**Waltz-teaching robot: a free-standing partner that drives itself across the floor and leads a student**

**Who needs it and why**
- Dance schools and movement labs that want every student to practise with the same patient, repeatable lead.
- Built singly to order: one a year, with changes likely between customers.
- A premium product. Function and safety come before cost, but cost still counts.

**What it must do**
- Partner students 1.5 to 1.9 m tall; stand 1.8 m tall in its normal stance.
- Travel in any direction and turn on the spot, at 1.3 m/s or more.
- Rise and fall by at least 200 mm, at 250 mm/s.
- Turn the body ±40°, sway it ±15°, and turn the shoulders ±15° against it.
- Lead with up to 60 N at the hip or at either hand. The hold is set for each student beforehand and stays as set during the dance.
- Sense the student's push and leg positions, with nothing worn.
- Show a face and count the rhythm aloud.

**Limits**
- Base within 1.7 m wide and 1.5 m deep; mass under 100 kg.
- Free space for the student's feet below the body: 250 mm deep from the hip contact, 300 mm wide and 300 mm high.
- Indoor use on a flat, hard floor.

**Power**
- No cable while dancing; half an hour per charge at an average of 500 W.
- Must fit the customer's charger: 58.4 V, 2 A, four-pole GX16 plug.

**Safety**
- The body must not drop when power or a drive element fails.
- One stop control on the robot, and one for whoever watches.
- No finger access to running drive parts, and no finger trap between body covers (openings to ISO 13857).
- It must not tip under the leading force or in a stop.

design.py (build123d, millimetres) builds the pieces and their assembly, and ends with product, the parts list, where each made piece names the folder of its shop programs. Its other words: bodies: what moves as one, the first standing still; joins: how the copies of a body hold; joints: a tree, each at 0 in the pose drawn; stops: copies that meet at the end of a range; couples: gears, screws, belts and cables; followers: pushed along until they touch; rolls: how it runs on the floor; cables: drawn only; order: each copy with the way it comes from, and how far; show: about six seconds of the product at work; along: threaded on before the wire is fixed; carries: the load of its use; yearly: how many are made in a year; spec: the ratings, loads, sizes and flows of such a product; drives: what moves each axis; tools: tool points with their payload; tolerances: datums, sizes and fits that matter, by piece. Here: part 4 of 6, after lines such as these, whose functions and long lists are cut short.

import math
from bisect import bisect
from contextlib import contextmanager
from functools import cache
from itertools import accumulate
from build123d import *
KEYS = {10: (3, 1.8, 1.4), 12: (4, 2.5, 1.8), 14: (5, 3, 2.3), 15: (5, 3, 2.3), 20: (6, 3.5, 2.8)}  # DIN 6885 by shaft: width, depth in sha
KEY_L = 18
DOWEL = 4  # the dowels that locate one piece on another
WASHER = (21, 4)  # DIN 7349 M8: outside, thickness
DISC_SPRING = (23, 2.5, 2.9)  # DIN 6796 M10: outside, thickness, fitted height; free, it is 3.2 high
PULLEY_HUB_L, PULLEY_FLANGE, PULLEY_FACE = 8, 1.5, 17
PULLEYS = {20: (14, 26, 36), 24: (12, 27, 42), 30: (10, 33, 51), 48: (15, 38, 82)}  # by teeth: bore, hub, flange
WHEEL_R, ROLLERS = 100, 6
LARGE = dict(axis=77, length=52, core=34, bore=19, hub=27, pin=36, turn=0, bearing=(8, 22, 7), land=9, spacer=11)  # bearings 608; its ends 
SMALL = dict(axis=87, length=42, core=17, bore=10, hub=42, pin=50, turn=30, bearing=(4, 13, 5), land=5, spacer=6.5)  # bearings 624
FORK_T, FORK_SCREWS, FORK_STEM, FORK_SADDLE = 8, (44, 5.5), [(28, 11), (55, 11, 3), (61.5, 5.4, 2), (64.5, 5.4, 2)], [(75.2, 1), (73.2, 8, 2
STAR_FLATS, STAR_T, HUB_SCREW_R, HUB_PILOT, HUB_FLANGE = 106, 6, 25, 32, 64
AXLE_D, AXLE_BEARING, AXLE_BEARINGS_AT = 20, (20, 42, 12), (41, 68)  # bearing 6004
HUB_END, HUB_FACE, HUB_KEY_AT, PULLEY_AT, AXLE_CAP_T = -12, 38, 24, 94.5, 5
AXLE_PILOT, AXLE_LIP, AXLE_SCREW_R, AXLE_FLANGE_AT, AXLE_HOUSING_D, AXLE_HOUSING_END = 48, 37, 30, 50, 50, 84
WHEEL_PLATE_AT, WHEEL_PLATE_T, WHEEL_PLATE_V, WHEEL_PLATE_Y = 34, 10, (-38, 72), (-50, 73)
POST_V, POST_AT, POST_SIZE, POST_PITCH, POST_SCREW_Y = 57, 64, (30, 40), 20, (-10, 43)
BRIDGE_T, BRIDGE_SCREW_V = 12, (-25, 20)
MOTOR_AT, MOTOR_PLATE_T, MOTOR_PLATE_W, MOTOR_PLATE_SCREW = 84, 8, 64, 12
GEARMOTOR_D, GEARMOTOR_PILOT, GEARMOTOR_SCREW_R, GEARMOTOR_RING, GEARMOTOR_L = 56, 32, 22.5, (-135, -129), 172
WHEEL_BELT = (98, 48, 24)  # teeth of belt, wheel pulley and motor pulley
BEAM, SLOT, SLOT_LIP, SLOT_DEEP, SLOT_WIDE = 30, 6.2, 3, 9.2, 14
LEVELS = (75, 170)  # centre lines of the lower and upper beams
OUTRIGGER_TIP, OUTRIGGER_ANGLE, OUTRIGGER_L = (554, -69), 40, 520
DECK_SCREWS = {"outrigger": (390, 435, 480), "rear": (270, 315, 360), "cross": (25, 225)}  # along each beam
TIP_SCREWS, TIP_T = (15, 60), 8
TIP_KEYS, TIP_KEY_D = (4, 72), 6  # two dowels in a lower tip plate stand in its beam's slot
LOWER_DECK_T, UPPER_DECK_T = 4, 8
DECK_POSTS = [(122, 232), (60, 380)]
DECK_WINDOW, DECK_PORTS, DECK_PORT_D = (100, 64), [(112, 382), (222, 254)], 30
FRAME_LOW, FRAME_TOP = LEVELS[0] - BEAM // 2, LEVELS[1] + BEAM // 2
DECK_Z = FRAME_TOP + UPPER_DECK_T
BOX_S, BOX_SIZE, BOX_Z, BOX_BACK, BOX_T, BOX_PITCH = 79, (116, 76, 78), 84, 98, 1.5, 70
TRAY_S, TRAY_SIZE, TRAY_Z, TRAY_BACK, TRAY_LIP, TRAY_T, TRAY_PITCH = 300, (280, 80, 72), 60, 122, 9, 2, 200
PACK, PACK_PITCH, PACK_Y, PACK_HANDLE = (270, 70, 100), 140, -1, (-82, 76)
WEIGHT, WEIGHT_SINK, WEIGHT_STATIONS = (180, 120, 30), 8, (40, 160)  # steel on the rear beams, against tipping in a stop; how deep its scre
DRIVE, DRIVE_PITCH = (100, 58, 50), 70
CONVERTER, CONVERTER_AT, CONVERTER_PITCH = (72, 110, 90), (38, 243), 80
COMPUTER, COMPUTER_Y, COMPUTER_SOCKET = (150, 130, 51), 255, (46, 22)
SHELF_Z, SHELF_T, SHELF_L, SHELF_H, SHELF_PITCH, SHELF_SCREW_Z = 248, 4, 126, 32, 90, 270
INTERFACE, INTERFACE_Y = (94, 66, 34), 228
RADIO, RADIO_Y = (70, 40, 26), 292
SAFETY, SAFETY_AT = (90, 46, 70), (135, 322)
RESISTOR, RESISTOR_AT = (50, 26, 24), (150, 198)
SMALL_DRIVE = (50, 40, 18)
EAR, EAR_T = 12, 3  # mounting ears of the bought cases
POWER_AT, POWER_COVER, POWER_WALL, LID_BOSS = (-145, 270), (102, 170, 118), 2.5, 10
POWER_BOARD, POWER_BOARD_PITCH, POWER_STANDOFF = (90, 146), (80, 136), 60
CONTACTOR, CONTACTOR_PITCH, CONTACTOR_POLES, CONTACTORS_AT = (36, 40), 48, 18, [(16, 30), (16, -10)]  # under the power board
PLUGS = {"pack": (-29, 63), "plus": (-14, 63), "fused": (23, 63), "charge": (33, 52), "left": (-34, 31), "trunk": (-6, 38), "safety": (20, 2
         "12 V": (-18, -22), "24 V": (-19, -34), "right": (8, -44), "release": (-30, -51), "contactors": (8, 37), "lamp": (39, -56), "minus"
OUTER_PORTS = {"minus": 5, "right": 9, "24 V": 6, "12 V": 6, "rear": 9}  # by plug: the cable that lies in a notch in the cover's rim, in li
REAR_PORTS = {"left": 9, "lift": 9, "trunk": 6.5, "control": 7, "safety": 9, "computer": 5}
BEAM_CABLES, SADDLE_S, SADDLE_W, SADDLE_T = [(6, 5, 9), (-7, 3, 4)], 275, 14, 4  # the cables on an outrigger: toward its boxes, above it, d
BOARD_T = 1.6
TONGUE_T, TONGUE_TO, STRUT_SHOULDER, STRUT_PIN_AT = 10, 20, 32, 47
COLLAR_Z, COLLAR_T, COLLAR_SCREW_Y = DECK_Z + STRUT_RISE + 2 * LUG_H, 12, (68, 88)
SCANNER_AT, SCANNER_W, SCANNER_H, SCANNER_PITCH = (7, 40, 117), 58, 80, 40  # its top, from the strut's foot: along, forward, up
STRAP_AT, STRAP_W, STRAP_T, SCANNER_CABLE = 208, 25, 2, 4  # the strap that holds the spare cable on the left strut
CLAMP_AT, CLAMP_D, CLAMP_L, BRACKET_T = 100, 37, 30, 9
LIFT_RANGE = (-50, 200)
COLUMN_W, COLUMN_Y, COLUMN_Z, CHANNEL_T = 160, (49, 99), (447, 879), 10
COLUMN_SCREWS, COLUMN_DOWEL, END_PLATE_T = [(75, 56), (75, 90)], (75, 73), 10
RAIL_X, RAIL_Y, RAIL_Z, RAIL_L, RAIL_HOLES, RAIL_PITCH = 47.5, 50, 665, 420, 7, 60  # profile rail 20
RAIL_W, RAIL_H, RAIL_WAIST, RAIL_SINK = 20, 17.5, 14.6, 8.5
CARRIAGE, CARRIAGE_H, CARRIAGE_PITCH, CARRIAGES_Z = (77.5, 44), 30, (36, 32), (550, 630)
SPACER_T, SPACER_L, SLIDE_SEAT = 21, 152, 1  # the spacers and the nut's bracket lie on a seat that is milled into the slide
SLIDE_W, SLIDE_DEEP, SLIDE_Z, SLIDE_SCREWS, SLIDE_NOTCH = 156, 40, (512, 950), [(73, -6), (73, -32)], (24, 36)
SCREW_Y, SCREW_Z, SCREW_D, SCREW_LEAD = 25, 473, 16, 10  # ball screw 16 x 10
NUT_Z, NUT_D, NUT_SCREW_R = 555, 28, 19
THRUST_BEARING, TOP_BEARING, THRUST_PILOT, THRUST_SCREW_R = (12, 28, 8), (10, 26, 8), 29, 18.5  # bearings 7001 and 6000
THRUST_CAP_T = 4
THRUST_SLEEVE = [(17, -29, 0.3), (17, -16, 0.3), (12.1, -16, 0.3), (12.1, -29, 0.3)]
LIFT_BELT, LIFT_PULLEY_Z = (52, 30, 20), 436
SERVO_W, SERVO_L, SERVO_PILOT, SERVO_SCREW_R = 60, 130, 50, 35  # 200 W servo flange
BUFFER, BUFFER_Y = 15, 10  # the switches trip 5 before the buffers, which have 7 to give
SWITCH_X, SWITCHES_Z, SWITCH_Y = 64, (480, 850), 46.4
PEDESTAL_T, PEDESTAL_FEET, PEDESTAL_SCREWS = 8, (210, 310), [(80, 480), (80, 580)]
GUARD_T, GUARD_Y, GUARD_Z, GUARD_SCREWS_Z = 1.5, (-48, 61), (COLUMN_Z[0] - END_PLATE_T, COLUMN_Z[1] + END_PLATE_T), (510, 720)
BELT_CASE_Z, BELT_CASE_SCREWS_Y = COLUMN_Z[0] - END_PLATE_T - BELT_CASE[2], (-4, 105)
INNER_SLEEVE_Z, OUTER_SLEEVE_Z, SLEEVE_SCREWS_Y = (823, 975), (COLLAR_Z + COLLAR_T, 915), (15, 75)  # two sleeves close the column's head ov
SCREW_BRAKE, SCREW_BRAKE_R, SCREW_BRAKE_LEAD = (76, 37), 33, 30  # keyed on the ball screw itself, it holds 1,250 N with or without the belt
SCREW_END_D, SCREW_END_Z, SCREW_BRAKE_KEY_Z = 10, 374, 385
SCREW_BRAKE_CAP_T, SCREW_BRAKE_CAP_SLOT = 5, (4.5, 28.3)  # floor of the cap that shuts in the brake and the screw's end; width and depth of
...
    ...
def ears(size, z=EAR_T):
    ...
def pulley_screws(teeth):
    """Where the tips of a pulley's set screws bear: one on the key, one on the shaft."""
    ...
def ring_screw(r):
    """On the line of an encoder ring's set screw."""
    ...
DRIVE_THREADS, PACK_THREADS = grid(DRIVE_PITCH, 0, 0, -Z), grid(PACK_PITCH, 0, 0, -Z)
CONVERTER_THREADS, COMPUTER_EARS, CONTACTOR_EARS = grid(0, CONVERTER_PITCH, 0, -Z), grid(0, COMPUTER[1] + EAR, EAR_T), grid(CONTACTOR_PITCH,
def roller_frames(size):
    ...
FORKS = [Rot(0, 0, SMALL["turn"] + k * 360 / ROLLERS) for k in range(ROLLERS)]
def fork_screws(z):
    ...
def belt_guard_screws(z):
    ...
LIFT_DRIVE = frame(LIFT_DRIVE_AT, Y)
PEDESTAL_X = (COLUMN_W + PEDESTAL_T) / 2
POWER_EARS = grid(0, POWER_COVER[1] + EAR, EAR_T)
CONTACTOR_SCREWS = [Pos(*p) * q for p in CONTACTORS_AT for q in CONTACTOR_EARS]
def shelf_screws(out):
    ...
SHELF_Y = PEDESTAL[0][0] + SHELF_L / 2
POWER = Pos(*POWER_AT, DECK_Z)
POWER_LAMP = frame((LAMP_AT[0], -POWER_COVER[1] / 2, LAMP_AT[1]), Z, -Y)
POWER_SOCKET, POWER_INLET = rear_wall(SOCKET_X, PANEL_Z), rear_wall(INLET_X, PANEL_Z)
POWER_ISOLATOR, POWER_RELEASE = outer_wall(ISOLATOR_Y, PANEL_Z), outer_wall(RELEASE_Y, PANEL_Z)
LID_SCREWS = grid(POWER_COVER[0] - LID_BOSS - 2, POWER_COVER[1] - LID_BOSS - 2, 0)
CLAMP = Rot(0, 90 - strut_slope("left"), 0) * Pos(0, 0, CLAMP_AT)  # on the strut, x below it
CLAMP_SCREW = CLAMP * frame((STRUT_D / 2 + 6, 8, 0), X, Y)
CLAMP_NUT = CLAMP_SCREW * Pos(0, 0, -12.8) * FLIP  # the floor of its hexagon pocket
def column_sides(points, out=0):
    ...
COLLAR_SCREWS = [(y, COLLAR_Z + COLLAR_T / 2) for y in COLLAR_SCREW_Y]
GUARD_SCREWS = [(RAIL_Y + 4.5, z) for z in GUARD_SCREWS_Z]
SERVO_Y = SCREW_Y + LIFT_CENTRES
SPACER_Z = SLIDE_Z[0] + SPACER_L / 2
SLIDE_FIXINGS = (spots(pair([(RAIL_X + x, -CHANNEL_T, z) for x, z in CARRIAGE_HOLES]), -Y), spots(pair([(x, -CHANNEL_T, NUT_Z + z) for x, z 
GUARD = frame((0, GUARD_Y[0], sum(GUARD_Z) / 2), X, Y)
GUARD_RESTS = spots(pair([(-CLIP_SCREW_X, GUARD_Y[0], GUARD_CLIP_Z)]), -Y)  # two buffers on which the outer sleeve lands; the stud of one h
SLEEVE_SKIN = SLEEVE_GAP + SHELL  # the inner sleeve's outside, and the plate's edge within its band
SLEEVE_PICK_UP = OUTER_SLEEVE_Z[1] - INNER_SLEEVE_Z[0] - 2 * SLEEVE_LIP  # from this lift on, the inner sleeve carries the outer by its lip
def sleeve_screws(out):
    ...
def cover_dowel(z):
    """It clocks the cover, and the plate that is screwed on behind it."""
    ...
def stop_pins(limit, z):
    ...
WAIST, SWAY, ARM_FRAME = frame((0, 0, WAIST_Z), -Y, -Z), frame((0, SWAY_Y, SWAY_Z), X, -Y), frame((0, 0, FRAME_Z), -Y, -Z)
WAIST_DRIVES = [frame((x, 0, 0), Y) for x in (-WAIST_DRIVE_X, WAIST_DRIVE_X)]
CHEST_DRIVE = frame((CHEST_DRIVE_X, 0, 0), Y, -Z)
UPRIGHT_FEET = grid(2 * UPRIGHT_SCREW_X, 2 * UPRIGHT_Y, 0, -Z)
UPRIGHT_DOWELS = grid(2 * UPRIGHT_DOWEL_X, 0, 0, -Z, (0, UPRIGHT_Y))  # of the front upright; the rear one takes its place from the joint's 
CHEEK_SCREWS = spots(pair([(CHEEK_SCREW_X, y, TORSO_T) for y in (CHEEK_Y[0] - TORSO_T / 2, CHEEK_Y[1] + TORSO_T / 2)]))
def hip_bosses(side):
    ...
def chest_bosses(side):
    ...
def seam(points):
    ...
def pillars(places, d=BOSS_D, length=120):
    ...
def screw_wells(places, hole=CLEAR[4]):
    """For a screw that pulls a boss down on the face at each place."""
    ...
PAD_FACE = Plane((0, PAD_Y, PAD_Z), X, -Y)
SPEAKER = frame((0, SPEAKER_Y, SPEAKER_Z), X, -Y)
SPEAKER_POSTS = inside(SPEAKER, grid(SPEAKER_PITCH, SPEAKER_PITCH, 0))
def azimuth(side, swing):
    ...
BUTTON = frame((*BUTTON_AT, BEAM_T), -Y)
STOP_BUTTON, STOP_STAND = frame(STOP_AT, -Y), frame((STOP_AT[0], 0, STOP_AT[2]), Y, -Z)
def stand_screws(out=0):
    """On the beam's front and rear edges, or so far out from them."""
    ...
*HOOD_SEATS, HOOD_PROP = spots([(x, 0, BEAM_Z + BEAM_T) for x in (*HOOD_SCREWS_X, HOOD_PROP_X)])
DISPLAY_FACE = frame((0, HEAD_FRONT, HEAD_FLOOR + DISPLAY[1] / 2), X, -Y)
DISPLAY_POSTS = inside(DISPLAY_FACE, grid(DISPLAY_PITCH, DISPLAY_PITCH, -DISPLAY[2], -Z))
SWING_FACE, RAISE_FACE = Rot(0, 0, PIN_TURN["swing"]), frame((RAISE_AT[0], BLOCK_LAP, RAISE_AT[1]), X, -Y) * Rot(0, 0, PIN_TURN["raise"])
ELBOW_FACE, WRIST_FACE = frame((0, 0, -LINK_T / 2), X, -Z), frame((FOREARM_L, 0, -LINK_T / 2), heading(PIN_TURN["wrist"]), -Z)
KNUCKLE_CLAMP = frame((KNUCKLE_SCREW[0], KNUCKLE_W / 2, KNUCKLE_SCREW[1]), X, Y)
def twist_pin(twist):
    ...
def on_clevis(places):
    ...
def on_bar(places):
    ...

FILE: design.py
def arm_shell(rows, screws, side):
    seats = spots([(x, 0, side * LINK_T / 2) for x in screws], Z * side)
    room = lofted(rows, SHELL, 5, 5, side).cut(*pillars(seats))
    with BuildPart() as shell:
        add(lofted(rows, 0, 5, 5, side))
        add(room, mode=Mode.SUBTRACT)
        with Locations((rows[0][0], 0, 0), (rows[-1][0], 0, 0)):  # the bar passes here
            Box(10, LINK_W + 0.6, LINK_T + 0.6, mode=Mode.SUBTRACT)
        screw_wells(seats)
    return shell.part


@cache
def make_upper_arm_shell():
    return arm_shell(UPPER_SHELL, UPPER_SHELL_SCREWS, 1)


@cache
def make_upper_forearm_shell():
    return arm_shell(FOREARM_SHELL, FOREARM_SHELL_SCREWS, 1)


@cache
def make_lower_forearm_shell():
    return arm_shell(FOREARM_SHELL, FOREARM_SHELL_SCREWS, -1)


def hand_frame(arm):
    """How the hand sits on its wrist link."""
    return Pos(40, 0, 0) * Rot(0, arm["lean"], 0) * Rot(arm["roll"], 0, 0) * Pos(-40, 0, 0)


def hand(arm, fingers):
    with BuildPart() as piece:
        add(lofted(PALM, start=8, end=8))
        with Locations(hand_frame(arm).inverse()):  # socket of the wrist link
            Box(TANG[0] + 1, TANG[1] + 0.3, LINK_T + 0.3, align=(Align.MIN, Align.CENTER, Align.CENTER), mode=Mode.SUBTRACT)
        for sizes in fingers:
            add(finger(*sizes, arm["side"]))
    return piece.part


@cache
def make_left_hand():
    return hand(ARMS["left"], CURLED_FINGERS)


@cache
def make_right_hand():
    return hand(ARMS["right"], OPEN_FINGERS)


# ---------------------------------------------------------------- Laying out: where each copy sits, what it moves with, and when it goes in
AT, BODIES, JOINS, JOINTS, STOPS, COUPLES, FOLLOWERS, DRIVES, ORDER, STANDARD = {}, {"base": []}, [], [], [], [], [], [], [], {}
BENCH, DOWELS = [ORDER], set()


def xyz(v):
    return [round(c, 4) + 0.0 for c in Vector(v)]


def copy(name, place, body="base"):
    AT.setdefault(name, []).append(place)
    BODIES.setdefault(body, []).append(f"{name}-{len(AT[name])}")
    return BODIES[body][-1]


def step(copies, way, travel):
    BENCH[-1].append({"put": list(copies), "from": xyz(way), "travel": travel})
    return copies


def put(name, places, body="base", way=None, travel=60):
    """Copies that go in from way, or each along its own z."""
    places = places if isinstance(places, list) else [places]
    copies, ways = [copy(name, p, body) for p in places], [tuple(xyz(way_of(p) if way is None else way)) for p in places]
    for one in dict.fromkeys(ways):
        step([c for c, w in zip(copies, ways) if w == one], one, travel)
    return copies


def unit(parts, place, way=None, travel=60):
    """The parts {name: body} of one bought unit."""
    return step([copy(name, place, body) for name, body in parts.items()], way_of(place) if way is None else way, travel)


@contextmanager
def aside(name, way, travel):
    """What is put inside this block is built on the bench, and goes in as one."""
    BENCH.append([])
    yield
    ORDER.append({"group": name, "steps": BENCH.pop()})
    step(["@" + name], way, travel)


def join(how, these, other):
    JOINS.extend([c, other, how] for c in these)


def screws(m, length, places, body="base", button=False, clear=2):
    """Those in metal threads are set with medium threadlocker, all but the arms' clamp screws."""
    name = f"{'Button screw' if button else 'Screw'} M{m}x{length}"
    STANDARD[name] = f"{'ISO7380' if button else 'ISO4762'} M{m}x{length}"
    return put(name, places, body, travel=length + clear)


def dowels(d, length, places, body, into, way=None):
    DOWELS.add((d, length))
    pins = put(f"Dowel {d}x{length}", places, body, way, length + 10)
    for piece in into:
        join("press", pins, piece)
    return pins


def inserts(places, body, into, m=4):
    join("press", put(f"Insert M{m}", places, body, travel=10), into)  # they are melted in


def bearing(name, place, inner, outer, way=None, travel=60):
    """inner, outer: the body of each ring."""
    return unit({f"{name} inner ring": inner, f"{name} outer ring": outer}, place, way, travel)


def key(d, shaft, z, body):
    width, depth, _ = KEYS[d]
    put(f"Key {width}x{width}", shaft * Pos(d / 2 - depth, 0, z), body, way_of(shaft, X), 10)


def pulley(teeth, place, body):
    with aside(f"{body} pulley", way_of(place), 40):
        wheel, = put(f"Pulley {teeth}T", place, body, travel=40)
        put("Set screw M4x5", [place * p for way, r in pulley_screws(teeth) for p in spots([way * (r + 5) + Z * (PULLEY_HUB_L / 2)], way)], body, travel=16)
    return wheel


def hinge(name, on, moves, place, **more):
    JOINTS.append({"name": name, "type": "hinge", "on": on, "moves": moves, "at": xyz(place.position), "axis": xyz(way_of(place)), **more})


def belt(name, place, follows, drive, between):
    loop = copy(name, place * Pos(0, 0, PULLEY_HUB_L + PULLEY_FLANGE + PULLEY_FACE / 2))
    BENCH[-1].append({"put": [loop], "in_place": "wound"})
    COUPLES.append({"follows": follows, "drive": drive, "between": between, "belt": loop})


def panel_part(name, place, body, wall, head=True):
    unit({name: body, **({f"{name} head": body} if head else {})}, place, travel=45)
    put(f"{name} nut", place * Pos(0, 0, -wall) * FLIP, body, travel=30)


def beam_seats(beam, level, stations, out, through):
    """Seats of screws that go through a plate into nuts in a beam's slot."""
    return [beam * frame(X * s + Z * level + out * (BEAM / 2 + through), X, out) for s in stations]


def slotted_beam(kind, beam, level, way):
    """A beam with the nuts of all that is screwed to it."""
    upper, front = level == LEVELS[1], [u[3] for u in UNITS.values() if u[2] is beam]
    seats = beam_seats(beam, level, DECK_SCREWS[kind] + TIP_SCREWS * len(front), Z if upper else -Z, 0)
    if front:
        stations = [BOX_S + s * BOX_PITCH / 2 for s in SIDES if upper] + [TRAY_S + s * TRAY_PITCH / 2 for s in SIDES if kind == "outrigger"]
        behind = WEIGHT_STATIONS if kind == "rear" else [SADDLE_S] * upper
        seats += beam_seats(beam, level, stations, Y * front[0], 0) + beam_seats(beam, level, behind, Y * -front[0], 0)
    with aside(f"beam {len(ORDER)}", way, 60):
        put(f"{kind.capitalize()} beam", beam * Pos(0, 0, level))
        put("Slot nut", sunk(seats, SLOT_LIP), way=way_of(beam, -X), travel=OUTRIGGER_L)


def base_frame():
    put("Lower deck", Pos(0, 0, FRAME_LOW - LOWER_DECK_T))
    for kind, beam in BEAMS:
        slotted_beam(kind, beam, LEVELS[0], Z)
        screws(6, 12, beam_seats(beam, LEVELS[0], DECK_SCREWS[kind], -Z, LOWER_DECK_T))
    put("Deck post", [frame((*p, FRAME_LOW), Z, X) for p in pair(DECK_POSTS)], way=Z)
    screws(6, 16, spots([(*p, FRAME_LOW - LOWER_DECK_T) for p in pair(DECK_POSTS)], -Z))
    for name, p in zip(("Converter 24 V", "Converter 12 V"), pair([CONVERTER_AT])):
        put(name, Pos(*p, FRAME_LOW), travel=130)
        screws(4, 10, sunk(inside(Pos(*p, FRAME_LOW), CONVERTER_THREADS), -LOWER_DECK_T))
    put("Safety controller", Pos(*SAFETY_AT, FRAME_LOW), travel=130)
    screws(4, 10, sunk(inside(Pos(*SAFETY_AT, FRAME_LOW), DRIVE_THREADS), -LOWER_DECK_T))
    with aside("upper frame", Z, 60):
        put("Upper deck", Pos(0, 0, FRAME_TOP))
        for kind, beam in BEAMS:
            slotted_beam(kind, beam, LEVELS[1], -Z)
            screws(6, 16, beam_seats(beam, LEVELS[1], DECK_SCREWS[kind], Z, UPPER_DECK_T))
        put("Pedestal", [frame((s * PEDESTAL_X, 0, DECK_Z), Y, X) for s in SIDES], way=Z)
        screws(5, 20, spots(pair([(PEDESTAL_X, y, FRAME_TOP) for y in PEDESTAL_FEET]), -Z))
        computer, shelf = Pos(0, COMPUTER_Y, DECK_Z), Pos(0, SHELF_Y, SHELF_Z)
        put("Shelf", shelf, travel=370)
        screws(4, 12, inside(shelf, shelf_screws(PEDESTAL_T)))
        for name, size, y in (("Force sensor interface", INTERFACE, INTERFACE_Y), ("Radio stop receiver", RADIO, RADIO_Y)):
            put(name, Pos(0, y, SHELF_Z + SHELF_T), travel=360)
            screws(4, 8, inside(Pos(0, y, SHELF_Z + SHELF_T), ears(size)))
        put("Computer", computer, way=-Y, travel=160)
        screws(4, 10, inside(computer, COMPUTER_EARS))
        put("Servo drive", Pos(0, 0, DECK_Z) * LIFT_DRIVE)
        screws(4, 14, sunk(inside(Pos(0, 0, DECK_Z) * LIFT_DRIVE, DRIVE_THREADS), -UPPER_DECK_T))
    screws(6, 20, spots([(*p, DECK_Z) for p in pair(DECK_POSTS)]))
    put("Deck grommet", [Pos(*DECK_PORTS[0], DECK_Z), Pos(-DECK_PORTS[1][0], DECK_PORTS[1][1], DECK_Z)], travel=12)
    put("Braking resistor", Pos(*RESISTOR_AT, DECK_Z))
    screws(4, 10, inside(Pos(*RESISTOR_AT, DECK_Z), ears(RESISTOR)))


def power_box():
    """The lid carries no lead: with it off, every fuse and plug can be reached."""
    rim = POWER * Pos(0, 0, POWER_COVER[2])
    put("Contactor", [POWER * Pos(*p) for p in CONTACTORS_AT])
    screws(4, 10, inside(POWER, CONTACTOR_SCREWS))
    put(f"Standoff M3x{POWER_STANDOFF}", inside(POWER, grid(*POWER_BOARD_PITCH, 0)), travel=20)
    with aside("power cover", Z, 100):
        inserts(inside(rim, LID_SCREWS), "base", *put("Power cover", POWER))
        put("Grommet", POWER * POWER_INLET, travel=6)
        panel_part("Charging socket", POWER * POWER_SOCKET, "base", POWER_WALL, head=False)
        put("Charging cap", POWER * POWER_SOCKET, travel=15)
        panel_part("Isolator", POWER * POWER_ISOLATOR, "base", POWER_WALL)
        panel_part("Brake release", POWER * POWER_RELEASE, "base", POWER_WALL)
    screws(4, 10, inside(POWER, POWER_EARS))
    put("Power board", POWER * Pos(0, 0, POWER_STANDOFF), travel=70)
    screws(3, 6, inside(POWER, grid(*POWER_BOARD_PITCH, POWER_STANDOFF + BOARD_T)))
    panel_part("Power lamp", POWER * POWER_LAMP, "base", POWER_WALL)
    put("Power lid", rim, travel=20)
    screws(4, 8, inside(rim, sunk(LID_SCREWS, -EAR_T)))


def roller(wheel, label, size, k, hub, way):
    """A roller with its two bearings, each pressed in by its outer ring; gives its tread."""
    body, place, seat = f"{wheel} {label.lower()} roller {k + 1}", hub * roller_frames(size)[k], Pos(0, 0, size["hub"] / 2 - size["bearing"][2])
    with aside(body, way, 50):
        core, = put(f"{label} core", place, body)
        tread, = put(f"{label} tread", place, body)
        _, first = bearing(f"{label} roller bearing", place * FLIP * seat, f"{wheel} wheel", body, travel=25)
        put(f"{label} roller spacer", place, f"{wheel} wheel")
        _, second = bearing(f"{label} roller bearing", place * seat, f"{wheel} wheel", body, travel=25)
    join("glue", [tread], core)  # two-part polyurethane adhesive, on the blasted and primed core
    join("press", [first, second], core)
    hinge(body, f"{wheel} wheel", body, place)
    return tread


def omni_wheel(name, hub):
    """Each fork takes its small roller and one large one. Three forks make half a ring, and the halves slide together round the hub."""
    body, treads, half = f"{name} wheel", [], ROLLERS // 2
    along = lambda size, k: way_of(hub * roller_frames(size)[k], -Z)
    put("Wheel hub", hub, body)
    for first in (0, half):
        with aside(f"{name} half ring {first // half + 1}", along(LARGE, first), 110):
            for k in range(first, first + half):
                with aside(f"{name} fork {k + 1}", along(LARGE, k), 30):
                    fork, = put("Roller fork", hub * FORKS[k], body)
                    small = roller(name, "Small", SMALL, k, hub, way_of(hub * FORKS[k], X))
                    join("press", put("Roller pin", hub * roller_frames(SMALL)[k] * Pos(0, 0, -SMALL["pin"] / 2), body, along(SMALL, k)), fork)
                    join("press", put("Roller axle", hub * roller_frames(LARGE)[k], body, -along(LARGE, k), 20), fork)
                    large = roller(name, "Large", LARGE, k, hub, -along(LARGE, k))
                treads += [large, small]
    plates = [hub * side * Pos(0, 0, FORK_T / 2) for side in (Location(), FLIP)]
    put("Star plate", plates, body)
    screws(4, 20, [plate * fork * fork_screws(STAR_T)[0] for plate in plates for fork in FORKS], body)
    screws(5, 12, [plate * p for plate in plates for p in ring(HUB_SCREW_R, 3, STAR_T, SMALL["turn"])], body)
    return treads


def wheel_unit(name):
    at, hand, beam, front = UNITS[name]
    wheel, motor, inward = f"{name} wheel", f"{name} wheel motor", way_of(at)
    axle = at * Rot(0, 0, 90)
    drive, tip = axle * Pos(WHEEL_CENTRES, 0, MOTOR_AT), "Rear tip plate" if name == "rear" else "Front tip plate"
    at_post = lambda holes, z, out: spots([(level_frame(name, z) * Pos(*p)).position for p in holes], out)
    with aside(f"{name} lower tip", -Z, 30):
        plate, = put(tip, level_frame(name, FRAME_LOW - TIP_T / 2))
        dowels(TIP_KEY_D, 10, [beam * Pos(s, 0, FRAME_LOW - TIP_T) for s in TIP_KEYS], "base", [plate])
    screws(6, 16, beam_seats(beam, LEVELS[0], TIP_SCREWS, -Z, TIP_T))
    with aside(f"{name} wheel unit", -inward, 150):
        shaft, = put("Axle", axle, wheel)
        rings = [bearing("Axle bearing", axle * Pos(0, 0, z), wheel, "base", inward * way, 70) for z, way in zip(AXLE_BEARINGS_AT, (-1, 1))]
        join("press", [r[0] for r in rings], shaft)
        join("press", [r[1] for r in rings], *put("Axle housing", at, travel=90))
        put("Right wheel plate" if hand > 0 else "Left wheel plate", at * Pos(0, 0, WHEEL_PLATE_AT), way=-inward)
        screws(5, 16, inside(at, ring(AXLE_SCREW_R, 4, AXLE_FLANGE_AT, 45)))
        put("Wheel post", at * frame((hand * POST_V, FRAME_LOW - WHEEL_R, POST_AT), X, Y), way=inward)
        screws(6, 20, inside(at, spots([(hand * POST_V, y, WHEEL_PLATE_AT) for y in POST_SCREW_Y], -Z)))
        put("Bridge", level_frame(name, WHEEL_R + BRIDGE_Y), way=Z)
        screws(5, 20, inside(at, spots([(hand * v, BRIDGE_Y + BRIDGE_T / 2, WHEEL_PLATE_AT + WHEEL_PLATE_T / 2) for v in BRIDGE_SCREW_V], Y)))
        put("Axle spacer", axle, wheel, -inward)
        key(AXLE_D, axle, HUB_KEY_AT, wheel)
        with aside(wheel, -inward, 70):
            TREADS[name] = omni_wheel(name, axle)
        put("Axle cap", axle * Pos(0, 0, HUB_END) * FLIP, wheel)
        screws(8, 20, axle * Pos(0, 0, HUB_END - AXLE_CAP_T) * FLIP, wheel)
        with aside(motor, Z, 60):
            put("Motor plate", at * Pos(0, WHEEL_CENTRES, MOTOR_AT))
            case, _, output = unit({"Gearmotor": "base", "Gearmotor ring": "base", "Gearmotor shaft": motor}, drive, -inward)
            screws(5, 16, inside(drive, ring(GEARMOTOR_SCREW_R, 4, MOTOR_PLATE_T, 45)))
            key(PULLEYS[WHEEL_BELT[2]][0], drive, PULLEY_AT - MOTOR_AT + KEY_L / 2 + 1, motor)
            small = pulley(WHEEL_BELT[2], axle * Pos(WHEEL_CENTRES, 0, PULLEY_AT), motor)
        screws(6, 16, inside(at, spots(pair([(MOTOR_PLATE_SCREW, BRIDGE_Y, MOTOR_AT + MOTOR_PLATE_T)]))))
        put("Belt guard back", at * Pos(0, 0, MOTOR_AT + MOTOR_PLATE_T))
        key(PULLEYS[WHEEL_BELT[1]][0], axle, PULLEY_AT + KEY_L / 2 + 1, wheel)
        large = pulley(WHEEL_BELT[1], axle * Pos(0, 0, PULLEY_AT), wheel)
        belt("Wheel belt", axle * Pos(0, 0, PULLEY_AT), motor, wheel, [small, large])  # slipped on with the motor slid right in
        put("Belt guard", at * Pos(0, 0, BELT_GUARD_AT), travel=40)
        screws(4, 12, inside(at, belt_guard_screws(BELT_GUARD_AT + BOSS_FLOOR)))
    dowels(DOWEL, 16, at_post(POST_DOWELS, FRAME_LOW - TIP_T, Z), "base", [plate], -Z)
    screws(6, 20, at_post(POST_HOLES, FRAME_LOW - TIP_T, -Z))
    with aside(f"{name} tip", Z, 150):
        put(tip, level_frame(name, FRAME_TOP + TIP_T / 2))
        put("Strut lug", lug_frame(name, False), way=Z)
        screws(6, 16, lug_screws(name, False, TIP_T), button=name == "rear")  # at the rear, the key that tensions the belt passes under their heads
    screws(6, 16, beam_seats(beam, LEVELS[1], TIP_SCREWS, Z, TIP_T))
    screws(6, 35, at_post(POST_HOLES, DECK_Z, Z))
    hinge(wheel, "base", wheel, axle)
    hinge(motor, "base", motor, drive)
    DRIVES.append({"joint": wheel, "by": [case, output], "rated": 10, "peak": 25, "speed": 860, "brake": True})


def hung(name, s, width, z):
    """A box on the side of a wheel's beams, with its back toward them."""
    beam, front = UNITS[name][2:]
    return beam * frame((s, front * (BEAM + width) / 2, z), X * -front)


def outrigger_boxes(name):
    beam, front = UNITS[name][2:]
    box, holder, out = hung(name, BOX_S, BOX_SIZE[1], BOX_Z), hung(name, TRAY_S, TRAY_SIZE[1], TRAY_Z), way_of(beam, Y * front)
    with aside(f"{name} drive box", out, 100):
        put("Slotted drive box" if name == "right" else "Drive box", box)
        put("Servo drive", box * Pos(0, 0, BOX_T), travel=100)
        screws(4, 8, inside(box, DRIVE_THREADS))
    screws(6, 10, beam_seats(beam, LEVELS[1], [BOX_S + s * BOX_PITCH / 2 for s in SIDES], Y * front, BOX_T), button=True)
    if name != "rear":
        put("Battery tray", holder, way=out - way_of(beam, X) * 0.02, travel=20)
        screws(6, 10, [p for z in LEVELS for p in beam_seats(beam, z, [TRAY_S + s * TRAY_PITCH / 2 for s in SIDES], Y * front, TRAY_T)], button=True)
        pack = frame((holder * Pos(0, PACK_Y, TRAY_T)).position, way_of(beam, X))
        BENCH[-1].append({"put": [copy("Battery", pack)], "path": [xyz(Z * TRAY_LIP), xyz(out * 150)]})
        screws(4, 8, inside(holder * Pos(0, PACK_Y), PACK_THREADS))
        put("Cable saddle", beam * frame((SADDLE_S, 0, FRAME_TOP), Y * front, X * front), way=Z)
        screws(6, 12, beam_seats(beam, LEVELS[1], [SADDLE_S], Y * -front, SADDLE_T))
    else:
        put("Rear weight", beam * frame((sum(WEIGHT_STATIONS) / 2, -front * BEAM / 2, sum(LEVELS) / 2), X, Y * -front))
        screws(6, 30, [p for z in LEVELS for p in beam_seats(beam, z, WEIGHT_STATIONS, Y * -front, WEIGHT[2] - WEIGHT_SINK)])


def strut(name):
    foot, length, side = STRUTS[name]
    axis = foot * Rot(0, 90 - strut_slope(name), 0) * Rot(0, 0, 90 + 90 * side)  # y toward the tongues
    ends = [axis, axis * Pos(0, 0, length) * Rot(0, 180, 0)]
    with aside(f"{name} strut", way_of(axis, Y), 60):
        tube, = put("Rear strut" if name == "rear" else "Front strut", axis)
        if name != "rear":
            hand = Vector(1, side, 1)
            flipped = lambda p: foot * frame([a * b for a, b in zip(p.position, hand)], way_of(p, X), Y * (side * way_of(p).Y))
            join("clamp", put(f"{name.capitalize()} scanner bracket", foot, way=-way_of(axis), travel=130), tube)
            put("Nut M4", flipped(CLAMP_NUT), travel=20)
            screws(4, 16, flipped(CLAMP_SCREW))
        for end in ends:
            plug, = put("Strut end", end, way=-way_of(end))
            join("glue", [plug], tube)
            dowels(4, 24, end * frame((-12, 0, STRUT_PIN_AT), Y, X), "base", [plug])
    seats = [end * frame((0, TONGUE_T, 0), X, Y) for end in ends]
    put("Washer M8", seats, travel=30)
    screws(8, 25, sunk(seats, -WASHER[1]))
    if name != "rear":
        top = foot * Pos(SCANNER_AT[0], side * SCANNER_AT[1], SCANNER_AT[2])
        put("Laser scanner", top * Rot(0, 0, 90 - 90 * side), way=way_of(foot, Y * side))
        screws(4, 16, inside(top, grid(SCANNER_PITCH, 0, BRACKET_T)))
    if name == "left":
        strap = copy("Cable strap", foot * CLAMP * Pos(0, 0, STRAP_AT - CLAMP_AT))
        BENCH[-1].append({"put": [strap], "in_place": "tied"})
        join("tie", [strap], tube)

def lift():
    bottom, top = COLUMN_Z
    screw, pulleys = frame((0, SCREW_Y, SCREW_Z), Y), frame((0, SCREW_Y, LIFT_PULLEY_Z), Y, -Z)
    servo, nut, thrust = frame((0, SERVO_Y, bottom), Y, -Z), Pos(0, SCREW_Y, NUT_Z), Pos(0, SCREW_Y, SCREW_Z)
    put("Column", Pos(0, 0, bottom))
    put("Rail", [frame((s * RAIL_X, RAIL_Y, RAIL_Z), Z, -Y) for s in SIDES])
    screws(5, 16, spots(pair([(RAIL_X, RAIL_Y - RAIL_H + RAIL_SINK, z) for z in RAIL_HOLES_Z]), -Y))
    for z in CARRIAGES_Z:
        put("Carriage", [frame((s * RAIL_X, RAIL_Y, z), Z, -Y) for s in SIDES], "slide", Z, 380)
    put("Limit switch", spots([(SWITCH_X, SWITCH_Y, z) for z in SWITCHES_Z], -Y), way=Y)
    put("Limit switch nut", [p for y, out in ((COLUMN_Y[0] + CHANNEL_T, Y), (RAIL_Y, -Y)) for p in spots([(SWITCH_X, y, z) for z in SWITCHES_Z], out)])
    foot = put("Foot plate", Pos(0, 0, bottom - END_PLATE_T), way=-Z)
    dowels(DOWEL, 16, spots(pair([(*COLUMN_DOWEL, bottom - END_PLATE_T)])), "base", foot, -Z)
    screws(5, 20, spots(pair([(*p, bottom - END_PLATE_T) for p in COLUMN_SCREWS]), -Z))
    low, _ = put("Buffer", spots(pair([(RAIL_X, BUFFER_Y, bottom)])), travel=20)
    with aside("ball screw", Z, 80):
        spindle, ball_nut = unit({"Ball screw": "lift screw"}, screw) + [copy("Ball nut", nut, "slide")]
        BENCH[-1][-1]["put"].append(ball_nut)
        put("Thrust cap", thrust, way=-Z, travel=80)
        rings = [bearing("Thrust bearing", screw * Pos(0, 0, -k * THRUST_BEARING[2]), "lift screw", "base", -Z, 70) for k in (1, 2)]
        join("press", [r[1] for r in rings], *put("Thrust housing", thrust, way=-Z, travel=80))
        put("Thrust sleeve", screw, "lift screw", -Z)
        put("Lock nut M12x1", screw * Pos(0, 0, THRUST_SLEEVE[0][1]) * FLIP, "lift screw")
        put("Nut bracket", Pos(0, 0, NUT_Z), "slide", travel=360)
        screws(5, 20, inside(nut, ring(NUT_SCREW_R, 4, -10, 45, -Z)), "slide")
    screws(4, 40, inside(thrust, ring(THRUST_SCREW_R, 4, THRUST_CAP_T, 45)))
    with aside("top plate", Z, 40):
        plate, = put("Top plate", Pos(0, 0, top))
        high, _ = put("Buffer", spots(pair([(RAIL_X, BUFFER_Y, top)]), -Z), travel=20)
    dowels(DOWEL, 16, spots(pair([(*COLUMN_DOWEL, top + END_PLATE_T)]), -Z), "base", [plate], Z)
    screws(5, 20, spots(pair([(*p, top + END_PLATE_T) for p in COLUMN_SCREWS])), button=True)
    inner, outer = bearing("Top bearing", Pos(0, SCREW_Y, top), "lift screw", "base")
    join("press", [inner], spindle)
    join("snap", put("Circlip 10", Pos(0, SCREW_Y, top + TOP_BEARING[2]), "lift screw"), spindle)
    case, shaft = unit({"Lift servo": "base", "Lift servo shaft": "lift motor"}, servo, Z)
    screws(5, 16, inside(servo, ring(SERVO_SCREW_R, 4, END_PLATE_T, 45)))
    key(PULLEYS[LIFT_BELT[1]][0], pulleys, KEY_L / 2, "lift screw")
    key(PULLEYS[LIFT_BELT[2]][0], servo, bottom - LIFT_PULLEY_Z + KEY_L / 2, "lift motor")
    with aside("lift belt drive", -Z, 70):  # the belt is laid round the loose pulleys, and all three slide onto the shafts together, with the servo slid in
        large, small = pulley(LIFT_BELT[1], pulleys, "lift screw"), pulley(LIFT_BELT[2], pulleys * Pos(LIFT_CENTRES, 0, 0), "lift motor")
        belt("Lift belt", pulleys, "lift motor", "lift screw", [small, large])
    dowels(DOWEL, 16, spots([(*p, bottom) for p in BELT_CASE_DOWELS], -Z), "base", foot, -Z)
    put("Belt case", Pos(0, 0, BELT_CASE_Z), way=-Z, travel=70)
    screws(4, 50, spots([(*p, BELT_CASE_Z) for p in BELT_CASE_SCREWS], -Z))
    key(SCREW_END_D, screw, SCREW_BRAKE_KEY_Z - SCREW_Z, "lift screw")
    step([copy("Lift brake", Pos(0, 0, BELT_CASE_Z) * SCREW_BRAKE_FACE), copy("Lift brake rotor", frame((0, SCREW_Y, BELT_CASE_Z), Y, -Z), "lift screw")], -Z, 40)
    put("Lift brake cap", Pos(0, 0, BELT_CASE_Z) * SCREW_BRAKE_FACE)
    screws(4, 50, inside(Pos(0, 0, BELT_CASE_Z) * SCREW_BRAKE_FACE, screw_brake_holes(SCREW_BRAKE[1] + SCREW_BRAKE_CAP_T)))
    spacer, _ = put("Carriage spacer", [frame((s * RAIL_X, SPACER_T - SLIDE_SEAT, SPACER_Z), X, -Y) for s in SIDES], "slide")
    put("Slide", Pos(0, 0, SLIDE_Z[0]), "slide", -Y)
    screws(5, 35, SLIDE_FIXINGS[0], "slide")
    screws(5, 20, SLIDE_FIXINGS[1], "slide")
    with aside("collar", Y, 60):
        put("Collar", Pos(0, 0, COLLAR_Z))
        for name in STRUTS:
            put("Strut lug", lug_frame(name, True), way=-Z)
            screws(6, 20, lug_screws(name, True, COLLAR_T))
    screws(6, 20, column_sides(COLLAR_SCREWS))
    JOINTS.append({"name": "lift", "type": "slide", "on": "base", "moves": "slide", "at": xyz(nut.position), "axis": xyz(Z), "range": list(LIFT_RANGE)})
    STOPS.extend({"joint": "lift", "at": end, "between": [spacer, buffer]} for end, buffer in zip(LIFT_RANGE, (low, high)))
    hinge("lift screw", "base", "lift screw", screw)
    hinge("lift motor", "base", "lift motor", servo)
    COUPLES.insert(-1, {"follows": "lift screw", "drive": "lift", "ratio": -360 / SCREW_LEAD, "between": [spindle, ball_nut], "unit": True})
    DRIVES.append({"joint": "lift", "by": [case, shaft], "rated": 400, "peak": 800, "speed": 300, "brake": True})


def lift_covers():
    put("Slide clip", frame((0, -CHANNEL_T, SLIDE_CLIP_Z), X, -Z), "slide", -Y)
    screws(4, 12, spots([(CLIP_SCREW_X, -CHANNEL_T - CLIP_FOOT, SLIDE_CLIP_Z)], -Y), "slide")
    with aside("lift guard", -Y, 130):
        put("Lift guard", GUARD)
        put("Guard clip", frame((0, GUARD_Y[0] + GUARD_T, GUARD_CLIP_Z), -X, -Z), way=Y, travel=130)
        put("Buffer", GUARD_RESTS, travel=20)
        put("Nut M4", [p * Pos(0, 0, -GUARD_T - clip) * FLIP for p, clip in zip(GUARD_RESTS, (CLIP_FOOT, 0))], travel=130)
    screws(4, 8, column_sides(GUARD_SCREWS, GUARD_T), button=True)
    inner, = put("Inner sleeve", Location(), "slide", travel=160)
    outer, = put("Outer sleeve", Location(), "sleeve", travel=240)
    JOINTS.append({"name": "sleeve", "type": "slide", "on": "base", "moves": "sleeve", "at": [0, SCREW_Y, OUTER_SLEEVE_Z[0]], "axis": xyz(Z), "range": [0, LIFT_RANGE[1] - SLEEVE_PICK_UP]})
    STOPS.append({"joint": "sleeve", "at": 0, "between": [outer, "Collar-1"]})
    FOLLOWERS.append({"joint": "sleeve", "between": [outer, inner], "toward": -1})


def encoder_ring(name, size, at, turn, body):
    place = at * Rot(0, 0, LEAD_ANGLE + turn) * Pos(0, 0, ENCODER_AT)
    with aside(f"{body} {name.lower()} {len(ORDER)}", way_of(at, -Z), 125):
        put(name, place, body)
        put("Set screw M3x5", inside(place, ring_screw(size[0] / 2 + 5)), body, travel=10)


def joint_module(name, at, fixed, output, limit, tube="Cable tube", dowel=20, cheek_bearing=False):
    """Builds one joint, all but its cover's screws; fixed is the body that carries the housing. With both encoder rings eased, the output plate, the brake and the gear come off again."""
    rotor, front, motor = f"{name} rotor", way_of(at), at * Pos(0, 0, STATOR_AT) * Rot(0, 0, LEAD_ANGLE) * FLIP
    housing, = put("Joint housing", at, fixed)
    dowels(STOP_PIN, 26, at * Pos(STOP_R, 0, -JOINT_FLANGE_T), fixed, [housing])
    inner, outer = bearing("Rotor bearing", at * Pos(0, 0, ROTOR_BEARING_AT), rotor, fixed, travel=90)
    stack, _, _ = unit({"Stator": fixed, "Stator windings": fixed, "Hall board": fixed}, motor, front, 80)
    with aside(f"{name} gear", front, 110):
        _, flange, wave = unit({"Reducer": fixed, "Reducer output": output, "Reducer input": rotor}, at)
        shaft, = put("Rotor shaft", at, rotor, -front)
        screws(3, 8, inside(at, ring(INPUT_SCREW_R, 6, ROTOR_SHAFT[9][1], REDUCER_TURN, -Z)), rotor)
        magnets, = put("Rotor", motor, rotor, travel=70)
    screws(3, 14, inside(at, ring(REDUCER_SCREW_R, 12, 8, REDUCER_TURN)), fixed)
    unit({"Brake": fixed, "Brake disc": rotor}, at * Pos(0, 0, BRAKE_AT), -front)
    screws(3, 20, inside(at, ring(BRAKE_SCREW_R, 3, BRAKE_AT - BRAKE_L + 4, out=-Z)), fixed)
    with aside(f"{name} output", front, 230):
        plate, = put("Output plate", at, output)
        dowels(STOP_PIN, 20, inside(at, stop_pins(limit, OUTPUT_AT[1] - 20)), output, [plate])
        liner, = put(tube, at, output, -front)
    screws(4, 10, inside(at, ring(OUTPUT_SCREW_R, 8, OUTPUT_AT[1] - OUTPUT_SINK, REDUCER_TURN)), output)
    encoder_ring("Output encoder ring", OUTPUT_RING, at, -ENCODER_TURN, output)
    encoder_ring("Motor encoder ring", MOTOR_RING, at, ENCODER_TURN, rotor)
    dowels(DOWEL, dowel, at * cover_dowel(6 - JOINT_L), fixed, [housing])
    with aside(f"{name} cover", -front, 120):
        cover, = put("Joint cover", at, fixed)
        if cheek_bearing:  # pressed on by its inner ring while the bare cover lies flat on the anvil
            join("press", bearing("Cheek bearing", at * Pos(0, 0, COVER_END), fixed, output, -front)[:1], cover)
        join("press", put("Bush", at * Pos(0, 0, COVER_END - 1) * FLIP, fixed), cover)
        put(f"Standoff M3x{JOINT_STANDOFF}", inside(at, ring(JOINT_BOARD_SCREW_R, 3, JOINT_BOARD_AT - JOINT_STANDOFF, JOINT_BOARD_TURN)), fixed, travel=20)
        put("Joint board", at * Pos(0, 0, JOINT_BOARD_AT), fixed)
        screws(3, 5, inside(at, ring(JOINT_BOARD_SCREW_R, 3, JOINT_BOARD_AT + BOARD_T, JOINT_BOARD_TURN)), fixed)
    JOINS.extend([[inner, shaft, "glue"], [outer, housing, "press"], [stack, housing, "glue"], [magnets, shaft, "glue"], [plate, liner, "glue"]])  # glue: retaining compound; on the bearing a medium one, which a press parts
    hinge(rotor, fixed, rotor, at)
    COUPLES.append({"follows": rotor, "drive": name, "ratio": -RATIO, "between": [wave, flange], "unit": True})
    return [stack, magnets]


def driven(name, on, moves, place, limit, motor, rated, speed):
    hinge(name, on, moves, place, range=[-limit, limit])
    DRIVES.append({"joint": name, "by": motor, "rated": rated, "peak": 2 * rated, "speed": speed, "brake": True})


def cover_screws(at, through, length, body):
    screws(4, length, inside(at, ring(COVER_SCREW_R, 6, COVER_AT - through, out=-Z)), body, button=not through)


def output_screws(at, through, length, body):
    screws(6, length, inside(at, ring(OUTPUT_PLATE_SCREW_R, 4, OUTPUT_AT[1] + through, 45)), body)


def joint_drive(place, body):
    put("Joint drive", place, body, travel=30)
    screws(4, 10, inside(place, ears(SMALL_DRIVE)), body)


def waist():
    """Waist and sway are built together on the bench, where a straight driver reaches the uprights' screws."""
    sensor, plate = Pos(0, 0, SLIDE_Z[1] + SENSOR_PLATE_T), Pos(0, 0, WAIST_PLATE_Z)
    upright = lambda y: put("Upright", frame((0, y, SWAY_Z), X, -Y), "hip", Y, 110)
    with aside("waist", Z, 60):
        motor = joint_module("waist", WAIST, "hip", "slide", WAIST_RANGE)
        with aside("waist plate", Z, 40):
            dowels(DOWEL, 16, inside(plate, sunk(UPRIGHT_DOWELS, 16)), "hip", put("Waist plate", plate, "hip"), Z)
        cover_screws(WAIST, TORSO_T, 25, "hip")
        with aside("sway", Z, 40):
            sway_motor = joint_module("sway", SWAY, "hip", "chest", SWAY_RANGE, dowel=12, cheek_bearing=True)
            cover_screws(SWAY, 0, 16, "hip")
            upright(UPRIGHT_Y)
            screws(6, 20, inside(SWAY, ring(JOINT_SCREW_R, 4, -JOINT_FLANGE_T - UPRIGHT_T, 45, -Z)), "hip")
            upright(-UPRIGHT_Y)
        screws(6, 20, inside(plate, UPRIGHT_FEET), "hip")
        for place in WAIST_DRIVES:
            joint_drive(plate * Pos(0, 0, TORSO_T) * place, "hip")
        put("Force sensor", sensor, "slide", -Z)
        output_screws(WAIST, SENSOR_FLANGE_T, 16, "slide")
        with aside("sensor plate", -Z, 60):  # the round dowel places the sensor; the diamond pin, its lands across the line between the two, only clocks it
            under, (datum, clock) = put("Sensor plate", Pos(0, 0, SLIDE_Z[1]), "slide"), ring(SENSOR_SCREW_R, 2, SLIDE_Z[1])
            dowels(DOWEL, 16, datum, "slide", under)
            join("press", put("Diamond pin", clock, "slide", travel=26), *under)
        put("Sensor grommet", Pos(*SENSOR_PORT, SLIDE_Z[1]) * FLIP, "slide", travel=14)
        screws(6, 16, ring(SENSOR_SCREW_R, 4, SLIDE_Z[1], 45, -Z), "slide", button=True)
    screws(5, 20, inside(sensor, spots(pair([(*p, 0) for p in SLIDE_SCREWS]))), "slide", clear=100)
    screws(4, 10, sleeve_screws(SLEEVE_SKIN - SHELL), "slide", button=True)
    driven("waist", "slide", "hip", Pos(0, 0, WAIST_Z), WAIST_RANGE, motor, 40, 120)
    driven("sway", "hip", "chest", SWAY, SWAY_RANGE, sway_motor, 40, 60)


def chest():
    put("Front cheek", frame((0, CHEEK_Y[0], SWAY_Z), X, -Y), "chest")
    output_screws(SWAY, TORSO_T, 20, "chest")
    put("Rear cheek", frame((0, CHEEK_Y[1] + TORSO_T, SWAY_Z), X, -Y), "chest", Y, 40)  # it slides over the greased outer ring by hand
    with aside("arm frame", Z, 40):
        motor = joint_module("arm frame", ARM_FRAME, "shoulders", "chest", FRAME_RANGE, "Neck tube")
        put("Shoulder beam", Pos(0, 0, BEAM_Z), "shoulders", travel=100)
        cover_screws(ARM_FRAME, BEAM_T, 25, "shoulders")
        put("Chest plate", Pos(0, 0, CHEST_PLATE_Z), "chest", -Z)
        output_screws(ARM_FRAME, TORSO_T, 20, "chest")
        joint_drive(Pos(0, 0, CHEST_PLATE_Z) * CHEST_DRIVE, "chest")
    screws(6, 20, inside(Pos(0, 0, CHEST_PLATE_Z), CHEEK_SCREWS), "chest")
    driven("arm frame", "chest", "shoulders", Pos(0, 0, FRAME_Z), FRAME_RANGE, motor, 40, 90)
    for s in SIDES:
        low, high = (Vector(s * p.X, 0, p.Z) for p in STAY_ENDS)
        put("Eye bolt", [frame(low, Z, X * s), frame(high, X, -Z)], "shoulders", travel=25)
        put("Stay", frame(low + Y * (EYE_T / 2 + 0.2 * STAY_D), Y, high - low), "shoulders", Y)
        screws(5, 16, spots([p + Y * (EYE_T / 2 + 0.4 * STAY_D) for p in (low, high)], Y), "shoulders")
        put("Nut M5", spots([p - Y * (EYE_T / 2) for p in (low, high)], -Y), "shoulders", travel=12)
    panel_part("Start button", Pos(0, 0, BEAM_Z) * BUTTON, "shoulders", BUTTON_PANEL)
    with aside("stop stand", Z, 90):
        put("Stop stand", STOP_STAND, "shoulders", Z)
        panel_part("Emergency stop", STOP_BUTTON, "shoulders", STOP_STAND_T)
    screws(4, 12, inside(Pos(0, 0, BEAM_Z), stand_screws(STOP_STAND_T)), "shoulders")


def head():
    at = Pos(0, 0, HEAD_Z)
    with aside("head", Z, 80):
        case, = put("Head case", at, "chest")
        inserts(inside(at, ring(NECK_SCREW_R, 4, 0, 45, -Z)), "chest", case)
        put("Neck", at, "chest", -Z)
        screws(4, 12, inside(at, ring(NECK_SCREW_R, 4, NECK[1][1], 45, -Z)), "chest")
        put("Display", at * DISPLAY_FACE, "chest", travel=70)
        screws(4, 10, inside(at, sunk(DISPLAY_POSTS, -BOSS_FLOOR)), "chest")
    put("Set screw M4x5", inside(at, spots([(0, NECK_FLAT + 5, z) for z in NECK_SET_SCREWS], Y)), "chest", travel=12)


def covers():
    for name, body, bosses, seams in (("chest", "chest", chest_bosses, CHEST_SEAM), ("hip", "hip", hip_bosses, HIP_SEAM)):
        with aside(f"front {name} cover", -Y, 150):
            front, = put(f"Front {name} cover", Location(), body)
            inserts(seam(seams), body, front)
            if name == "hip":
                join("glue", put("Hip pad", Location(PAD_FACE), body), front)
            else:
                inserts([p * FLIP for p in SPEAKER_POSTS], body, front, 3)
                put("Speaker", SPEAKER, body, Y, 120)
                screws(3, 6, [p * Pos(0, 0, -2) * FLIP for p in SPEAKER_POSTS], body)
        put(f"Rear {name} cover", Location(), body, Y, 150)
        screws(4, 10, sunk(bosses(-1) + bosses(1), -BOSS_FLOOR), body)
        screws(4, 10, sunk(seam(seams), -BOSS_FLOOR), body, button=True)


def friction_hinge(name, face, threaded, body, place_next, limits, now, length=35):
    """One link turns between two brass washers that are keyed to the other, so no torque reaches the screw; a disc spring keeps its force as they wear.
    Drawn to 25 N m at the shoulder, it holds 60 N m; to 15 N m at the elbow, 36 N m; to 5 N m at the wrist, 12 N m.
    face, threaded, body: the side with the thread and the stop pins; place_next puts the side with the slots."""
    pin, _ = dowels(ARC_PIN, ARC_PIN_L, hinge_pins(face, -ARC_PIN_IN), body, [threaded])
    washer, = put("Friction washer", face, body, travel=20)
    slotted, back = place_next(), face * Pos(0, 0, FRICTION_T + LINK_T)
    put("Pressure washer", back, body, travel=10)
    put("Disc spring", back * Pos(0, 0, PRESSURE_T), body, travel=10)
    screws(HINGE_SCREW, length, back * Pos(0, 0, PRESSURE_T + DISC_SPRING[2]), body)
    STOPS.extend({"joint": name, "at": end - now, "between": [pin, slotted]} for end in limits)
    return {"range": [end - now for end in limits], "holds_by": [washer, slotted]}


def arm(name):
    pose = ARMS[name]
    block, knuckle, upper, fore, wrist = (f"{name} {link}" for link in ("shoulder", "knuckle", "upper arm", "forearm", "hand"))
    swung = Pos(pose["side"] * SHOULDER_X, 0, BEAM_Z - FRICTION_T) * Rot(0, 0, azimuth(pose["side"], pose["swing"]))
    raised = swung * Pos(RAISE_AT[0], 0, RAISE_AT[1]) * Rot(0, pose["lift"], 0)
    twisted = raised * Rot(pose["twist"], 0, 0)
    stub = twisted * frame((0, 0, 0), Y, X)
    bent = twisted * Pos(UPPER_ARM_L, 0, LINK_T + FRICTION_T) * Rot(0, 0, pose["elbow"])
    turned_wrist = bent * Pos(FOREARM_L, 0, -LINK_T - FRICTION_T) * Rot(0, 0, pose["wrist"])

    def shoulder_beam():
        return "Shoulder beam-1"

    def hand_link():
        with aside(wrist, way_of(bent, -Z), 30):
            link, = put("Wrist link", turned_wrist, wrist)
            join("glue", put(f"{name.capitalize()} hand", turned_wrist * hand_frame(pose), wrist, way_of(turned_wrist, X)), link)
        return link

    with aside(block, -Z, 40):
        piece, = put("Shoulder block", swung, block)
        setting = friction_hinge(f"{name} raise", swung * RAISE_FACE, piece, block, lambda: put("Knuckle", raised, knuckle, way_of(swung, -Y), 40)[0], ARM_LIMITS["raise"], pose["lift"], 40)
        clamp = setting["holds_by"][1]
        swing = friction_hinge(f"{name} swing", swung * SWING_FACE, piece, block, shoulder_beam, ARM_LIMITS["swing"], pose["swing"], 40)
        last = [BENCH[-1].pop() for _ in range(3)]  # pressure washer, spring and screw go in from above the beam
    BENCH[-1].extend(last[::-1])
    hinge(f"{name} swing", "shoulders", block, frame(swung.position, X, Z * -pose["side"]), **swing)
    hinge(f"{name} raise", block, knuckle, raised * frame((0, 0, 0), X, Y), **setting)
    with aside(upper, way_of(stub), 50):
        bar, = put("Forearm bar", bent, fore)
        wrist_setting = friction_hinge(f"{name} wrist", bent * WRIST_FACE, bar, fore, hand_link, ARM_LIMITS["wrist"], pose["wrist"])
        elbow_setting = friction_hinge(f"{name} elbow", bent * ELBOW_FACE, bar, fore, lambda: put("Upper arm bar", twisted, upper, way_of(bent, -Z), 30)[0], ARM_LIMITS["elbow"], pose["elbow"])
        journal, = put("Twist stub", stub, upper, way_of(twisted, -X))
        dowels(CLEVIS_DOWEL, CLEVIS_FLATS, inside(stub, sunk(on_clevis(CLEVIS_DOWELS), CLEVIS_FLATS)), upper, [journal, elbow_setting["holds_by"][1]])
        screws(6, CLEVIS_FLATS, inside(stub, on_clevis([CLEVIS_SCREW])), upper)
        pin, = dowels(TWIST_PIN, 2 * TWIST_PIN_IN, stub * twist_pin(pose["twist"]) * Pos(0, 0, -TWIST_PIN_IN), upper, [journal])
        for side, half in zip((Location(), FLIP), ("Upper", "Lower")):
            put("Upper arm shell", twisted * side, upper, travel=45)
            screws(4, 8, inside(twisted * side, sunk(on_bar(UPPER_SHELL_SCREWS), -BOSS_FLOOR)), upper)
            put(f"{half} forearm shell", bent, fore, way_of(bent * side), 45)
            screws(4, 8, inside(bent * side, sunk(on_bar(FOREARM_SHELL_SCREWS), -BOSS_FLOOR)), fore)
    screws(6, 30, raised * KNUCKLE_CLAMP, knuckle)  # drawn to 14 N m, it holds 85 N m; it lies in the stub's groove, so the arm stays on when it is eased
    hinge(f"{name} twist", knuckle, upper, stub * Pos(0, 0, KNUCKLE_SCREW[0]), range=[-TWIST_RANGE, TWIST_RANGE], holds_by=[clamp, journal])
    STOPS.extend({"joint": f"{name} twist", "at": s * TWIST_RANGE, "between": [pin, clamp]} for s in SIDES)
    hinge(f"{name} elbow", upper, fore, bent, **elbow_setting)
    hinge(f"{name} wrist", fore, wrist, turned_wrist, **wrist_setting)
    hood = Rot(0, 0, 90 - 90 * pose["side"])
    with aside(f"{name} hood", Z, 120):
        shell, = put("Shoulder hood", hood, "shoulders")
        inserts([hood * p * FLIP for p in HOOD_SEATS], "shoulders", shell)
    screws(4, 20, [hood * p * Pos(0, 0, -BEAM_T) * FLIP for p in HOOD_SEATS], "shoulders")
    screws(4, 12, hood * HOOD_PROP * Pos(0, 0, BOSS_FLOOR), "shoulders")
    PALMS[name] = (turned_wrist * hand_frame(pose) * Pos(PALM[2][0], 0, 0)).position


TREADS, PALMS = {}, {}
base_frame()
power_box()
for wheel_name in UNITS:
    wheel_unit(wheel_name)
    outrigger_boxes(wheel_name)
with aside("lift", -Y, 220):
    lift()
screws(6, 16, column_sides(PEDESTAL_SCREWS, PEDESTAL_T))
for wheel_name in STRUTS:
    strut(wheel_name)
lift_covers()
waist()
chest()
covers()
head()
for arm_name in ARMS:
    arm(arm_name)


# ---------------------------------------------------------------- Cables: they lie open along the outriggers
CABLES = []


def cable(d, *way, finish="black rubber"):
    """way: corners, each led by the name of its body where that changes. Corners are rounded as widely as their neighbours allow, up to eight diameters or the radius that follows x, y and z."""
    body, corners, radii = "base", [], []
    for item in way:
        if isinstance(item, str):
            body = item
        else:
            corners.append((body, Vector(*tuple(item)[:3])))
            radii.append((*item, 8 * d)[3])
    legs = [b - a for (_, a), (_, b) in zip(corners, corners[1:])]
    turns = [0] + [math.tan(math.radians(a.get_angle(b)) / 2) for a, b in zip(legs, legs[1:])] + [0]
    through = [[corners[0][0], xyz(corners[0][1]), xyz(legs[0].normalized())]]
    for k, (body, corner) in list(enumerate(corners))[1:-1]:
        reach = turns[k] * min(radii[k], *((legs[i].length - 1) / (turns[i] + turns[i + 1]) for i in (k - 1, k)))
        into, onward = legs[k - 1].normalized(), legs[k].normalized()
        crown = corner + (onward - into).normalized() * (reach * (math.hypot(1, turns[k]) - 1) / turns[k])
        arc = [(corner - into * reach, into), *[(crown, (into + onward).normalized())] * (turns[k] > 0.4), (corner + onward * reach, onward)]
        through += [[body, xyz(p), xyz(along)] for p, along in arc]
    CABLES.append({"d": d, "finish": finish, "through": through + [[corners[-1][0], xyz(corners[-1][1]), xyz(legs[-1].normalized())]]})


def on(place, *points):
    return [(*(place * Pos(*p[:3])).position, *p[3:]) for p in points]


def beside(name, *points):
    """Points by a wheel's beam: along it, toward its boxes, above the floor."""
    beam, front = UNITS[name][2:]
    return on(beam, *[(s, t * front, z) for s, t, z in points])


PLUG_Z, DECK_RUN = DECK_Z + POWER_STANDOFF + BOARD_T + 10, DECK_Z + 11
BOX_T_AT, DRIVE_TOP, PACK_TOP = (BEAM + BOX_SIZE[1]) / 2, DRIVE[2] + 10, TRAY_Z + TRAY_T + PACK[2] + 10
PORTS = {**OUTER_PORTS, **REAR_PORTS}
COMPUTER_FRONT, COMPUTER_REAR, COMPUTER_Z = COMPUTER_Y - COMPUTER[1] / 2 - 4, COMPUTER_Y + COMPUTER[1] / 2 + 4, DECK_Z + COMPUTER_SOCKET[1]


def plug(name, z=PLUG_Z):
    return POWER_AT[0] + PLUGS[name][0], POWER_AT[1] + PLUGS[name][1], z


def lead(name, out, *way, finish="black rubber"):
    """From a plug on the power board up to its notch in the cover's rim, so far out, and on."""
    d = PORTS[name]
    x, y, z = plug(name, DECK_Z + POWER_COVER[2] - d / 2)
    outside = (POWER_AT[0] - POWER_COVER[0] / 2 - out, y, z) if name in OUTER_PORTS else (x, POWER_AT[1] + POWER_COVER[1] / 2 + out, z)
    cable(d, plug(name), (x, y, z, 3.1 * d), (*outside, min(out - 1, 8 * d)), *way, finish=finish)


def pack_lead(name, shift, z):
    return beside(name, *[(TRAY_S + shift, (BEAM + TRAY_SIZE[1]) / 2, h) for h in (PACK_TOP, z)])


def on_outrigger(k, *stations):
    t, h, _ = BEAM_CABLES[k]
    return [(s, t, FRAME_TOP + h) for s in stations]

def to_wheel_drive(name, socket, z):
    """Down into a drive box; socket: -1 for the motor's, 0 for the encoder's, 1 for the supply's."""
    over, down = beside(name, *[(BOX_S + 34 * socket, BOX_T_AT, h) for h in (z, BOX_Z + BOX_T + DRIVE_TOP)])
    return [(*over, 28), down]
